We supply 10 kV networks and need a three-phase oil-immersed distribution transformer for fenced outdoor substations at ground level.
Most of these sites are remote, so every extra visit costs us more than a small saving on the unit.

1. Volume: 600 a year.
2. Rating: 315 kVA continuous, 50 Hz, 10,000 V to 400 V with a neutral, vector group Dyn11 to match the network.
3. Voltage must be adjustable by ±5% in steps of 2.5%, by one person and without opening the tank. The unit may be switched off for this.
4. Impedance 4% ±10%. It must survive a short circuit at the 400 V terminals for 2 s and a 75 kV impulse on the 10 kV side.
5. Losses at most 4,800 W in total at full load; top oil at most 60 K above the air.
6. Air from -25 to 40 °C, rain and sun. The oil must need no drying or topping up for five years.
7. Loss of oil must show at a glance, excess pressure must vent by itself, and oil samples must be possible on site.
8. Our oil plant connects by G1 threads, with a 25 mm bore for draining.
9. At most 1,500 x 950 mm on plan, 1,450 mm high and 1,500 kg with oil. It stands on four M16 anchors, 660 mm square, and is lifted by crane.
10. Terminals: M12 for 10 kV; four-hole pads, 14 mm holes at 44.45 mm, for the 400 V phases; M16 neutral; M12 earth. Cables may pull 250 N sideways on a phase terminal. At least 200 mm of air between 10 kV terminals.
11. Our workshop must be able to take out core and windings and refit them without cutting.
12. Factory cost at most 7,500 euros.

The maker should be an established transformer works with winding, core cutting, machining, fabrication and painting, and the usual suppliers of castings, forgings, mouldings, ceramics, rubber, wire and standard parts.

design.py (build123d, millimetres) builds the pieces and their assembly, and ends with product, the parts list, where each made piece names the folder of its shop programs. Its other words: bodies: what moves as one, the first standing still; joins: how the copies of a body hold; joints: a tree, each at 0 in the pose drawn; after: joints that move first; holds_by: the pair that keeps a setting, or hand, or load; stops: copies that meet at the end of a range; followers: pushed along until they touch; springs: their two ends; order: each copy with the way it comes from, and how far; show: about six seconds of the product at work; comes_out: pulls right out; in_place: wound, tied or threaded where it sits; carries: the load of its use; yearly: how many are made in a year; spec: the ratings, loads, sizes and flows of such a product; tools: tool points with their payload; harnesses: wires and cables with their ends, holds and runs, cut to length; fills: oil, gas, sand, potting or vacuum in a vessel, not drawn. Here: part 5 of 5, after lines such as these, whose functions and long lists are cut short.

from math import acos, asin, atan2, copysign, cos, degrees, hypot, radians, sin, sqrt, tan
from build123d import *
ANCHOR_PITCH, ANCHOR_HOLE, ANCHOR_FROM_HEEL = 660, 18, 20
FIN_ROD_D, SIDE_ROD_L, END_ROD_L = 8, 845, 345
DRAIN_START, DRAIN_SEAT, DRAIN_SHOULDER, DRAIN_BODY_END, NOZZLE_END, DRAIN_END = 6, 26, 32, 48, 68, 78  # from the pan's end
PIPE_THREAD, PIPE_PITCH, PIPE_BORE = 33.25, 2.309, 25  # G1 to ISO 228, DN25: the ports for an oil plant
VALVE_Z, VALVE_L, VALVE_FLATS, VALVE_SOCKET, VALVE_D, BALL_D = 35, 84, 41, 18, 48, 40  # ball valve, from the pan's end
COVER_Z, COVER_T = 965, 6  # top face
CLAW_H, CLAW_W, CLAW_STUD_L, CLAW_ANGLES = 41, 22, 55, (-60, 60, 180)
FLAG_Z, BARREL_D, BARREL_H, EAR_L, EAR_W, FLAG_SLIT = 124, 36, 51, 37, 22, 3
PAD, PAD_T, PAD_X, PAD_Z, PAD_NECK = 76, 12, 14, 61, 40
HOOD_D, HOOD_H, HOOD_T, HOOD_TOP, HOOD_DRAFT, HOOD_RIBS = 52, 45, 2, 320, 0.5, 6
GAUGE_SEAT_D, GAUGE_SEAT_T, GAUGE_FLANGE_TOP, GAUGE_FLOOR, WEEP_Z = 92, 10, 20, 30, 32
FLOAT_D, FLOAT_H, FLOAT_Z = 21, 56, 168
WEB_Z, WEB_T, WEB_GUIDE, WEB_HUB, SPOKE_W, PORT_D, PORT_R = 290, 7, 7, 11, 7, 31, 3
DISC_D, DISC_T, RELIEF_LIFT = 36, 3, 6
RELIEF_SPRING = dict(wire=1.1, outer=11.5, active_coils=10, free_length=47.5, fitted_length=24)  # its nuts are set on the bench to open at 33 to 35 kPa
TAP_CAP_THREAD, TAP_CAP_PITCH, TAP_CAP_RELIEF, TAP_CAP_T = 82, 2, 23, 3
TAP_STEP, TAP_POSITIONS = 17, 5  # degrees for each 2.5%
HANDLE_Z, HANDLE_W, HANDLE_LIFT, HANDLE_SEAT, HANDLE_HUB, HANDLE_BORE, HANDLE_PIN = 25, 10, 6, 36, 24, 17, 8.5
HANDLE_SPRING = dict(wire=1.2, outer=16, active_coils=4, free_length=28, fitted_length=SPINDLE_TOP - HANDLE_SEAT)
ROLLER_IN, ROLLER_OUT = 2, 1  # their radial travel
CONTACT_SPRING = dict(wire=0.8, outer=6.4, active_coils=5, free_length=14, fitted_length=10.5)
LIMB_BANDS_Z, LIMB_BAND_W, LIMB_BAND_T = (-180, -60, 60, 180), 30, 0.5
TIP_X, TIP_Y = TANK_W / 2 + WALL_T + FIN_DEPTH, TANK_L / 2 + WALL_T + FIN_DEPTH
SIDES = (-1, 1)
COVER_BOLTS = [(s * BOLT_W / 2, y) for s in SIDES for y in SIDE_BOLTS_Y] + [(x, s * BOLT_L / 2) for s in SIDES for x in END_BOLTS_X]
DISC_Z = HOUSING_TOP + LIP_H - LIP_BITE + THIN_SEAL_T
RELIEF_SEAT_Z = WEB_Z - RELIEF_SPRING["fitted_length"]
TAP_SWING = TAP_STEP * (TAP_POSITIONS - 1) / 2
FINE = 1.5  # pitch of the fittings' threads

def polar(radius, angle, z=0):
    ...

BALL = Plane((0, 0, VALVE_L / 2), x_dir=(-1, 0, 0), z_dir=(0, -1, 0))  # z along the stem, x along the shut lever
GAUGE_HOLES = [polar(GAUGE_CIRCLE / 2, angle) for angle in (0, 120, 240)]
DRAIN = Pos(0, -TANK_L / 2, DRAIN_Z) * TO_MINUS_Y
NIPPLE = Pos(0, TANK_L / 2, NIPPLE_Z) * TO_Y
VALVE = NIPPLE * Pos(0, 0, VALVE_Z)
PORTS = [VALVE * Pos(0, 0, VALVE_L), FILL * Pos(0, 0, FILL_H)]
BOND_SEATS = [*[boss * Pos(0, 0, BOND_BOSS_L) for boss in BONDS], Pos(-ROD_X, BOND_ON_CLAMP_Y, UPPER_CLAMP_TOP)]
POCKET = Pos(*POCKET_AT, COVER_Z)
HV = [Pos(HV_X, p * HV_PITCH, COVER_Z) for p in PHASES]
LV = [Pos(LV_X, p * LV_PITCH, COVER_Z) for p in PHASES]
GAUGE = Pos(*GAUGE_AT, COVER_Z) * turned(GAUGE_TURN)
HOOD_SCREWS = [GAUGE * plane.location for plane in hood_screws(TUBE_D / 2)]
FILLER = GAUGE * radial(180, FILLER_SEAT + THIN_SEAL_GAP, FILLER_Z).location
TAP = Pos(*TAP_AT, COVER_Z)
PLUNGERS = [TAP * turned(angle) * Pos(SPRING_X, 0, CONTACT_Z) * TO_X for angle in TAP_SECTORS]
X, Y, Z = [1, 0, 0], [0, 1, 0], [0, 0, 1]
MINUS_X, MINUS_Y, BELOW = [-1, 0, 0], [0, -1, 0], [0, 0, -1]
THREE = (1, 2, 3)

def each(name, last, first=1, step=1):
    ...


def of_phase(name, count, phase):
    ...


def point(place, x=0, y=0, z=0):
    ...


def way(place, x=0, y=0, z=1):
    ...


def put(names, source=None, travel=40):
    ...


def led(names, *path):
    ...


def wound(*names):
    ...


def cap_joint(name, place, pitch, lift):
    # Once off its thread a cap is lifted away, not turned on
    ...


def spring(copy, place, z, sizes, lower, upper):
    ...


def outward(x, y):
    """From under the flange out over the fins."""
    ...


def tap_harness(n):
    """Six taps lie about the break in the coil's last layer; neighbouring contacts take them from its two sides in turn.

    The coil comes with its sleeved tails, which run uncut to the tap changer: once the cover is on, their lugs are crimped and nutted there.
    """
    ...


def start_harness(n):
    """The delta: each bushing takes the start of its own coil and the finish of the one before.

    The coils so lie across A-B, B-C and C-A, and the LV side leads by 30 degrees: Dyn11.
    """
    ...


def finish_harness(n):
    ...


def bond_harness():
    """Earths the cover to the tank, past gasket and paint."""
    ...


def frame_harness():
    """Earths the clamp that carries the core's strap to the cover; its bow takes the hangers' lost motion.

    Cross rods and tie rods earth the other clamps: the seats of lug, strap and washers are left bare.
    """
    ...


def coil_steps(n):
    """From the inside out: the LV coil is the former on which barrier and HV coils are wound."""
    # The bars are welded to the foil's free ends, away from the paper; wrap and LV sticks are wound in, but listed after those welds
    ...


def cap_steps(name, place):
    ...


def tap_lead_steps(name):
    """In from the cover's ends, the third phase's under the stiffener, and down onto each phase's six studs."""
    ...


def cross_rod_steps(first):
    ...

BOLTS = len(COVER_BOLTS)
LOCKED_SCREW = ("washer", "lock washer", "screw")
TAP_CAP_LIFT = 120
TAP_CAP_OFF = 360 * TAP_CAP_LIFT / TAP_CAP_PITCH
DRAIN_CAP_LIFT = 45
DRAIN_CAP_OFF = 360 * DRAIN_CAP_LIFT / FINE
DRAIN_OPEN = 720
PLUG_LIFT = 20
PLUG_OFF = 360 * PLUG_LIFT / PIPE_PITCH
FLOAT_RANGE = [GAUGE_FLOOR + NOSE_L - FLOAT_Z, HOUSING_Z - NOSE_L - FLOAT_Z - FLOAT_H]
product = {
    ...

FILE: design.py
    "joints": [
        cap_joint("tap cap", TAP, TAP_CAP_PITCH, TAP_CAP_LIFT),
        {"name": "tap", "type": "hinge", "on": "tank", "moves": "tap rotor", "at": point(TAP), "axis": Z, "range": [-TAP_SWING, TAP_SWING],
         "after": {"tap cap": TAP_CAP_OFF, "tap handle": HANDLE_LIFT}, "holds_by": ["Index pin-1", "Index plate-1"]},
        {"name": "tap handle", "type": "slide", "on": "tap rotor", "moves": "tap handle", "at": point(TAP, z=HANDLE_Z), "axis": Z, "range": [0, HANDLE_LIFT],
         "after": {"tap cap": TAP_CAP_OFF}},
        *[{"name": f"contact {n}", "type": "slide", "on": "tap rotor", "moves": f"contact {n}", "at": point(place), "axis": way(place), "range": [-ROLLER_IN, ROLLER_OUT]}
          for n, place in zip(THREE, PLUNGERS)],
        {"name": "float", "type": "slide", "on": "tank", "moves": "float", "at": point(GAUGE, z=FLOAT_Z), "axis": Z, "range": FLOAT_RANGE, "holds_by": "load"},
        {"name": "relief", "type": "slide", "on": "tank", "moves": "relief disc", "at": point(GAUGE, z=WEB_Z), "axis": Z, "range": [0, RELIEF_LIFT], "holds_by": "load"},
        cap_joint("filler cap", FILLER, FINE, 15),
        cap_joint("pocket cap", POCKET, FINE, 18),
        *[cap_joint(name, place, PIPE_PITCH, PLUG_LIFT) for name, place in zip(("valve plug", "fill plug"), PORTS)],
        {"name": "drain valve", "type": "hinge", "on": "tank", "moves": "drain valve", "at": point(VALVE * BALL.location), "axis": BELOW, "range": [0, 90],
         "holds_by": ["Ball valve lever-1", "Ball valve-1"]},
        cap_joint("drain cap", DRAIN, FINE, DRAIN_CAP_LIFT),
        {"name": "drain", "type": "screw", "on": "tank", "moves": "drain spindle", "at": point(DRAIN, z=DRAIN_BODY_END), "axis": MINUS_Y, "pitch": FINE,
         "range": [0, 360 * 15 / FINE], "comes_out": True, "after": {"drain cap": DRAIN_CAP_OFF}},
    ],
    "stops": [
        {"joint": "tap", "at": -TAP_SWING, "between": ["Tap handle-1", "Stop pin-1"]},
        {"joint": "tap", "at": TAP_SWING, "between": ["Tap handle-1", "Stop pin-2"]},
        {"joint": "tap handle", "at": 0, "between": ["Tap handle-1", "Tap spindle-1"]},
        {"joint": "tap handle", "at": HANDLE_LIFT, "between": ["Tap handle-1", "Spring retainer-1"]},
        *[{"joint": f"contact {n}", "at": end, "between": [f"Contact ring-{n}", "Tap rotor-1"]} for n in THREE for end in (-ROLLER_IN, ROLLER_OUT)],
        {"joint": "float", "at": FLOAT_RANGE[0], "between": ["Float-1", "Gauge foot-1"]},
        {"joint": "float", "at": FLOAT_RANGE[1], "between": ["Float-1", "Relief housing-1"]},
        {"joint": "relief", "at": 0, "between": ["Relief seal-1", "Relief housing-1"]},
        {"joint": "relief", "at": RELIEF_LIFT, "between": ["Relief disc-1", "Gauge hood-1"]},
        {"joint": "drain", "at": 0, "between": ["Drain spindle-1", "Drain body-1"]},
    ],
    "followers": [{"joint": f"contact {n}", "between": [f"Contact ring-{n}", *of_phase("Fixed contact", TAP_POSITIONS + 1, n)], "toward": 1} for n in THREE],
    "springs": [
        spring("Handle spring-1", TAP, HANDLE_SEAT, HANDLE_SPRING, "tap handle", "tap rotor"),
        spring("Relief spring-1", GAUGE, RELIEF_SEAT_Z, RELIEF_SPRING, "relief disc", "tank"),
        *[spring(f"Contact spring-{n}", place, 0, CONTACT_SPRING, "tap rotor", f"contact {n}") for n, place in zip(THREE, PLUNGERS)],
    ],
    "order": [
        # Tank
        put("Pan-1"), put("Drain end-1", MINUS_Y), put("Pan end-1", Y), put(each("Base channel", 2), BELOW), put(each("Floor pin", 4), Z, 130),
        put("Drain socket-1", MINUS_Y), put(["Earth boss-1", "Valve nipple-1"], Y),
        {"group": "rim", "steps": [
            put("Side collar-1"), put(each("End collar", 2), MINUS_X), put("Side collar-2", MINUS_X), put(each("Side flange", 2), Z), put(each("End flange", 2), Z),
            put(each("Side stop bar", 2), Z), put(each("End stop bar", 2), Z)]},
        put("Side fin wall-1", X), put("Side fin wall-2", MINUS_X), put("End fin wall-1", Y), put("End fin wall-2", MINUS_Y),
        put(each("Corner strip", 3, 1, 2), X, 200), put(each("Corner strip", 4, 2, 2), MINUS_X, 200), put("@rim", Z),
        put(each("Lifting hook", 3, 1, 2), X, 200), put(each("Lifting hook", 4, 2, 2), MINUS_X, 200),
        put(each("Side fin rod", 3, 1, 2), X), put(each("Side fin rod", 4, 2, 2), MINUS_X),
        put(each("End fin rod", 3, 1, 2), Y), put(each("End fin rod", 4, 2, 2), MINUS_Y),
        put(["Plate holder-1", "Bond boss-1"], MINUS_X, 200),
        # Core, coils and frame; bottom yoke and limbs are laid up together, strip by strip
        {"group": "active part", "steps": [
            put("Yoke-1"), put("Centre limb-1", Z, 120), put(each("Outer limb", 2), Z, 200), wound(*each("Limb band", 3 * len(LIMB_BANDS_Z))),
            put("Clamp liner-1", X), put("Clamp liner-2", MINUS_X), put("Lower clamp-1", X), put("Lower clamp-2", MINUS_X), *cross_rod_steps(1),
            put(each("Yoke pad", 2), BELOW), put(each("Core foot", 2), BELOW), put(each("Foot pad", 2), BELOW),
            *[led(each(f"Foot {name}", first + 1, first), [0, 0, 30], [100 * side, 0, 0]) for name in LOCKED_SCREW for first, side in ((1, -1), (3, 1))],
            put(each("Coil block", 12), Z, 640), put(each("End ring", 3), Z, 600),
            *[step for n in THREE for step in (coil_steps(n), put(f"@coil {n}", Z, 590))],
            put([*each("Limb stay", 3), *each("Limb wedge", 9)], Z, 590), put(each("End ring", 6, 4), Z, 220), put(each("Lead shield", 3), MINUS_X, 80),
            put(each("Phase barrier", 2), Z, 600), put(each("Coil block", 24, 13), Z, 200),
            {"put": ["Yoke-2"], "in_place": "threaded"}, put(each("Tie rod", 4), Z, 680),  # the top yoke's strips are laced in between the limbs' steps
            *[led(each(name, first + 1, first), [0, 0, -30], [100 * side, 0, 0])
              for name in ("Tie rod washer", "Tie rod nut", "Tie rod lock nut") for first, side in ((1, -1), (3, 1))],
            {"group": "LV clamp", "steps": [
                put("LV upper clamp-1"), put(each("Bar brace", 3), BELOW), *[put(each(f"Brace {name}", 6), BELOW) for name in LOCKED_SCREW]]},
            put(each("Clamp liner", 4, 3), Z, 140), put("HV upper clamp-1", Z, 160), put("@LV clamp", Z, 160),
            put("Strap washer-1", Z, 60), put("Core earth strap-1", Z, 90), put("Strap washer-2", Z, 60), put("Strap lock washer-1", Z, 60),
            put("Strap screw-1", Z, 60),
            # The tie rods press the coils before the upper clamps are drawn up to the yoke; both are done again after drying
            *[led(each(name, first + 1, first), [0, 0, 30], [100 * side, 0, 0])
              for name in ("Tie rod washer", "Tie rod nut", "Tie rod lock nut") for first, side in ((5, -1), (7, 1))],
            *cross_rod_steps(3),
            put(each("Lead cleat", 3), X, 110),
            *[led(each(f"Cleat {name}", 6), [0, 0, 35], [100, 0, 0]) for name in LOCKED_SCREW], put(each("Cross dowel", 6), Z, 140),
            put(each("Cranked riser", 2), MINUS_X), *[led(each(name, 4), [33, 0, 0], [0, 0, 100]) for name in ("Bar washer", "Bar bolt")],
            *[put(each(name, 4), MINUS_X) for name in ("Conical washer", "Bar nut")],
            {"group": "star", "steps": [put("Star bar-1"), put("Neutral link-1", MINUS_X)]}, put("@star", Z, 130),
            *[led(each(name, 7, 5), [33, 0, 0], [0, 60, 35], [-33, 0, 0], [0, 0, 160]) for name in ("Bar washer", "Bar bolt")],
            *[led(each(name, 7, 5), [-off, 0, 0], [0, 45, 0], [-70, 0, 0]) for name, off in (("Conical washer", 17), ("Bar nut", 14.5))],
            put(each("Rail post", 6), Z, 110), put(each("Lead rail", 3), Z, 60), put(each("Rail screw", 6), Z, 120),
            *[led(each("Rail lock nut", 6, first, 2), [0, 0, -12], [50 * side, 0, 0], [0, 0, 200]) for first, side in enumerate(SIDES, 1)],
            # Cover with its bushings and tap changer
            {"group": "cover", "steps": [
                put("Cover-1"), put("Cover insert-1", Z), put(each("Cover lug", 2), Z), put(each("Hanger boss", 4), BELOW),
                put("Bond boss-3", BELOW), put([*each("Cover rib", 2), "Cover stiffener-1"], BELOW, 50),
                put("Thermometer pocket-1", Z, 180), put(["Gauge seat-1", "Fill socket-1", "Bond boss-2"], Z, 80), put(each("Claw stud", 9), Z, 80),
                put(each("HV gasket", 3), Z, 80), put(each("HV insulator", 3), Z, 180),
                *[led(names, [0, 0, lift], polar(30, angle), [0, 0, 200]) for n, angle in zip(THREE, CLAW_ANGLES)
                  for names, lift in (([f"Claw {phase}-{n}" for phase in "ABC"], 30), (each("Claw washer", 9, n, 3), 16), (each("Claw nut", 9, n, 3), 14))],
                *[step for n in THREE for step in (
                    {"group": f"HV stem {n}", "steps": [put(f"HV stem-{n}"), put(f"HV stem key-{n}", BELOW)]}, put(f"@HV stem {n}", BELOW, 400))],
                put(each("HV stem seal", 3), Z, 80), put(each("HV cap", 3), Z, 80), put(each("HV washer", 3), Z, 60), put(each("HV nut", 3), Z, 60),
                put(each("HV nut", 6, 4), Z, 60), put(each("HV washer", 6, 4), Z), put(each("HV nut", 9, 7), Z),
                put([*each("LV gasket", 3), "Neutral gasket-1"], Z), put([*each("LV insulator", 3), "Neutral insulator-1"], Z),
                put([*each("LV cushion", 3), "Neutral cushion-1"], BELOW), put([*each("LV inner insulator", 3), "Neutral inner insulator-1"], BELOW),
                *[step for side, n in (("LV", 1), ("LV", 2), ("LV", 3), ("Neutral", 1)) for step in (
                    {"group": f"{side} stem {n}", "steps": [put(f"{side} stem-{n}"), put(f"{side} palm-{n}", BELOW)]}, put(f"@{side} stem {n}", BELOW, 320))],
                *[put([*each(f"LV {name}", 3), f"Neutral {name}-1"], Z, 130) for name in ("stem seal", "cap", "washer", "nut")],
                put("Neutral washer-2", Z, 60), put("Neutral washer-3", Z, 60), put("Neutral nut-2", Z, 60),
                {"group": "tap changer", "steps": [
                    put("Tap neck-1"), put("Tap base-1", BELOW),
                    put(each("Fixed contact", 18), BELOW), put(each("Contact nut", 18), Z, 90),
                    {"group": "rotor", "steps": [
                        put("Tap rotor-1"), put("Tap spindle-1", Z), put("Rotor pin-1", Y, 80), put(each("Spindle O-ring", 2), Z, 80),
                        *[step for n, place in zip(THREE, PLUNGERS) for step in (
                            put(f"Contact spring-{n}", way(place)), put(f"Contact plunger-{n}", way(place)),
                            led([f"Contact ring-{n}"], way(place, z=0.9), [0, 0, 150]))]]},
                    put("@rotor", BELOW, 160), put("Spindle clip-1", MINUS_X), put("Tap gasket-1", Z, 80)]},
                put("@tap changer", BELOW, 200), put("Tap ring nut-1", Z, 70), put("Earthing screw-1", Z, 70),
                {"group": "index", "steps": [put("Index plate-1"), put(each("Stop pin", 2), BELOW)]}, put("@index", Z, 60), put(each("Index screw", 2), Z, 60),
                {"group": "handle", "steps": [put("Tap handle-1"), put("Index pin-1", BELOW)]}, put("@handle", Z, 60),
                put("Handle spring-1", Z), put("Spring retainer-1", Z), put("Retainer lock washer-1", Z), put("Retainer screw-1", Z),
                put(each("Hanger rod", 4), BELOW, 130), *[put(each(f"Hanger {name}", 4), BELOW, 100) for name in ("lock nut", "nut", "washer")]]},
            put(each("Hanger buffer", 4), Z, 120), put("@cover", Z, 160),
            *[led(each(f"Hanger {name}", first + 1, first), [0, 0, -drop], [110 * side, 0, 0])
              for name, drop in (("washer", 33), ("nut", 30), ("lock nut", 16)) for first, side in ((5, -1), (7, 1))],
            *[led([f"Bond {name}-{n}"], way(place, z=25), [0, -150, 0]) for name in ("washer", "screw") for n, place in enumerate(BOND_SEATS[2:], 3)],
            *[step for name in ("Tap lead lock washer", "Tap lead nut") for step in tap_lead_steps(name)],
            put(each("LV link", 3), MINUS_X, 60), put(each("Bar washer", 21, 8), MINUS_X, 60), put(each("Bar bolt", 21, 8), MINUS_X, 90),
            *[led(each(name, last, first), [17, 0, 0], [0, aside, 0], [-220, 0, 0])
              for name in ("Conical washer", "Bar nut") for first, last, aside in ((8, 13, 45), (14, 21, -45))],
            *[led(each(f"HV lead {name}", 3), [0, 0, -20], [0, -25, 0], [180, 0, 0]) for name in ("washer", "nut", "lock nut")],
            put(each("Cleat keeper", 3), X, 160), put(each("Keeper screw", 6), X, 180)]},
        # Tanking, once the active part is dried
        put("Cover gasket-1", Z), put("@active part", Z, 920),
        put(each("Cover washer", BOLTS), Z), put(each("Cover bolt", BOLTS), Z, 50),
        *[led([f"{name}-{first + n}" for n, place in enumerate(COVER_BOLTS) if outward(*place) == side], [0, 0, -22], side)
          for name, first in (("Cover washer", BOLTS + 1), ("Cover nut", 1)) for side in sorted({outward(*place) for place in COVER_BOLTS})],
        # Fittings
        put(["Ball valve-1", "Ball valve lever-1"], Y, 160),
        *[put(names, way(place), 330) for n, place in enumerate(PORTS, 1) for names in ([f"Plug seal ring-{n}", f"Plug seal lip-{n}"], f"Oil plug-{n}")],
        put("Drain gasket-1", MINUS_Y), put("Drain body-1", MINUS_Y), put("Drain spindle-1", MINUS_Y), put("Drain cap gasket-1", MINUS_Y), put("Drain cap-1", MINUS_Y),
        {"group": "gauge", "steps": [put("Gauge foot-1"), put("Glass O-ring-1", Z, 20), put("Sight glass-1", Z, 20), put("Float-1", Z, 80)]},
        put("Gauge gasket-1", Z), put("@gauge", Z),
        {"group": "guard tube", "steps": [put("Tube flange-1"), put("Gauge tube-1", Z)]}, put("@guard tube", Z, 230),
        *[led([f"{name}-{n}"], [0, 0, 30], way(GAUGE, *hole), [0, 0, HOOD_TOP]) for name in ("Gauge washer", "Gauge screw") for n, hole in zip(THREE, GAUGE_HOLES)],
        {"group": "relief valve", "steps": [
            put("Relief housing-1"), put("Glass O-ring-2", BELOW), {"group": "poppet", "steps": [put("Relief disc-1"), put("Relief seal-1", BELOW, 60)]},
            put("@poppet", Z, 60), put("Relief spring-1", BELOW, 70), put("Relief washer-1", BELOW, 50), put("Relief nut-1", BELOW), put("Relief nut-2", BELOW)]},
        put("@relief valve", Z, 80), put("Filler gasket-1", way(FILLER)), put("Filler neck-1", way(FILLER)), put("Gauge hood-1", Z, 50),
        *[put(f"Hood {name}-{n}", way(place)) for name in ("sleeve", "screw") for n, place in enumerate(HOOD_SCREWS, 1)],
        *cap_steps("Filler cap", FILLER), *cap_steps("Pocket cap", POCKET), put("Tap cap-1", Z, 70),
        put(each("Flag", 3), Z, 60), put(each("Flag washer", 6), Y), put(each("Flag bolt", 6), Y, 50),
        put(each("Flag washer", 12, 7), MINUS_Y), put(each("Flag lock washer", 6), MINUS_Y), put(each("Flag nut", 6), MINUS_Y),
        put("Earth washer-1", Y, 200), put("Earth lock washer-1", Y, 200), put("Earth bolt-1", Y, 200),
        *[put(f"Bond {name}-{n}", way(place), 340) for name in ("washer", "screw") for n, place in enumerate(BOND_SEATS[:2], 1)],
        put("Rating plate-1", MINUS_X), put(each("Plate rivet", 4), MINUS_X),
    ],
    "show": [
        {"move": {"tap cap": TAP_CAP_OFF, "drain cap": DRAIN_CAP_OFF}, "seconds": 1.2},
        {"move": {"tap handle": HANDLE_LIFT, "drain": DRAIN_OPEN}, "seconds": 0.4},
        {"move": {"tap": TAP_SWING, "float": -50}, "seconds": 0.8},
        {"move": {"tap": -TAP_SWING, "drain": 0}, "seconds": 1.3},
        {"move": {"tap": 0, "float": 0, "relief": RELIEF_LIFT}, "seconds": 0.8},
        {"move": {"tap handle": 0, "relief": 0}, "seconds": 0.4},
        {"move": {"tap cap": 0, "drain cap": 0}, "seconds": 1.2},
    ],
    # Supply: 10 kV, 18.2 A, at the three HV stems, fused outside. Load: 400 V, 455 A, at the flags and the neutral stem, by bars and flexible links from the foil coils
    "harnesses": [*(harness(n) for harness in (tap_harness, start_harness, finish_harness) for n in THREE), bond_harness(), frame_harness()],
    "carries": [{"on": ["Flag-2"], "newtons": 250, "way": MINUS_X}, {"on": ["HV stem-2"], "newtons": 250, "way": X}],  # the pull of the cables
    "fills": [{"in": "Pan-1", "of": "mineral oil", "litres": 335}],
    "spec": {
        "grams": 1365000,
        "size": [round(2 * (TIP_Y + FIN_ROD_D)), round(2 * (TIP_X + FIN_ROD_D)), COVER_Z + HOOD_TOP],
        "volts": 10000, "amps": 18.2, "hz": 50, "ka": 11.4, "bil_kv": 75, "watts_lost": 4310, "cooling": "ONAN",  # the LV side gives 455 A; ka is its fault current
        "use": "outdoor", "celsius": [-25, 40],
        "swap": {"pull": Z, "grip": "Lifting hook-1", "release": "anchor bolts", "live": False, "tools": True},  # by crane, on all four hooks
        "mates": [
            *[[f"Flag-{n}", "NEMA pad 4", point(place, PAD_X + PAD_T, 0, FLAG_Z + PAD_Z + PAD / 2), X] for n, place in zip(THREE, LV)],
            ["LV insulator-2", "bushing 1/630", point(LV[1]), Z],
            ["Cover insert-1", "tank hole 1/630", point(LV[1]), Z],
            ["HV insulator-2", "bushing 24/250", point(HV[1]), Z],  # its foot has these sizes, its sheds are for 12 kV
            ["Cover-1", "tank hole 24/250", point(HV[1]), Z],  # hole and stud circle are the standard's, but with three studs for its four
            ["HV stem-2", "M12"], ["LV stem-2", "M20"], ["Neutral stem-1", "M16"], ["Earth boss-1", "M12"], ["Ball valve-1", "G1"], ["Fill socket-1", "G1"],
            ["Base channel-1", f"holes {ANCHOR_PITCH}"],
        ],
        "flows": [
            {"of": "oil", "bar": 0.3, "in": point(NIPPLE), "out": point(PORTS[0], z=-VALVE_SOCKET / 2), "bore": 22,
             "open": {"valve plug": PLUG_OFF, "drain valve": 90}, "shut": {"valve plug": PLUG_OFF, "drain valve": 0}},
            {"of": "oil", "bar": 0.3, "in": point(DRAIN, z=4), "out": point(DRAIN, z=DRAIN_END - 12),
             "open": {"drain cap": DRAIN_CAP_OFF, "drain": DRAIN_OPEN}, "shut": {"drain cap": DRAIN_CAP_OFF, "drain": 0}},
            {"of": "oil", "bar": 0.3, "in": point(GAUGE, z=GAUGE_FLANGE_TOP), "out": point(GAUGE, 0, DISC_D / 2 + 3, DISC_Z + 5),
             "open": {"relief": RELIEF_LIFT}, "shut": {"relief": 0}},
        ],
        "loads": [{"in": "Pan-1", "bar": 0.35}, {"joint": "tap", "newton_metres": 3}],
    },
}
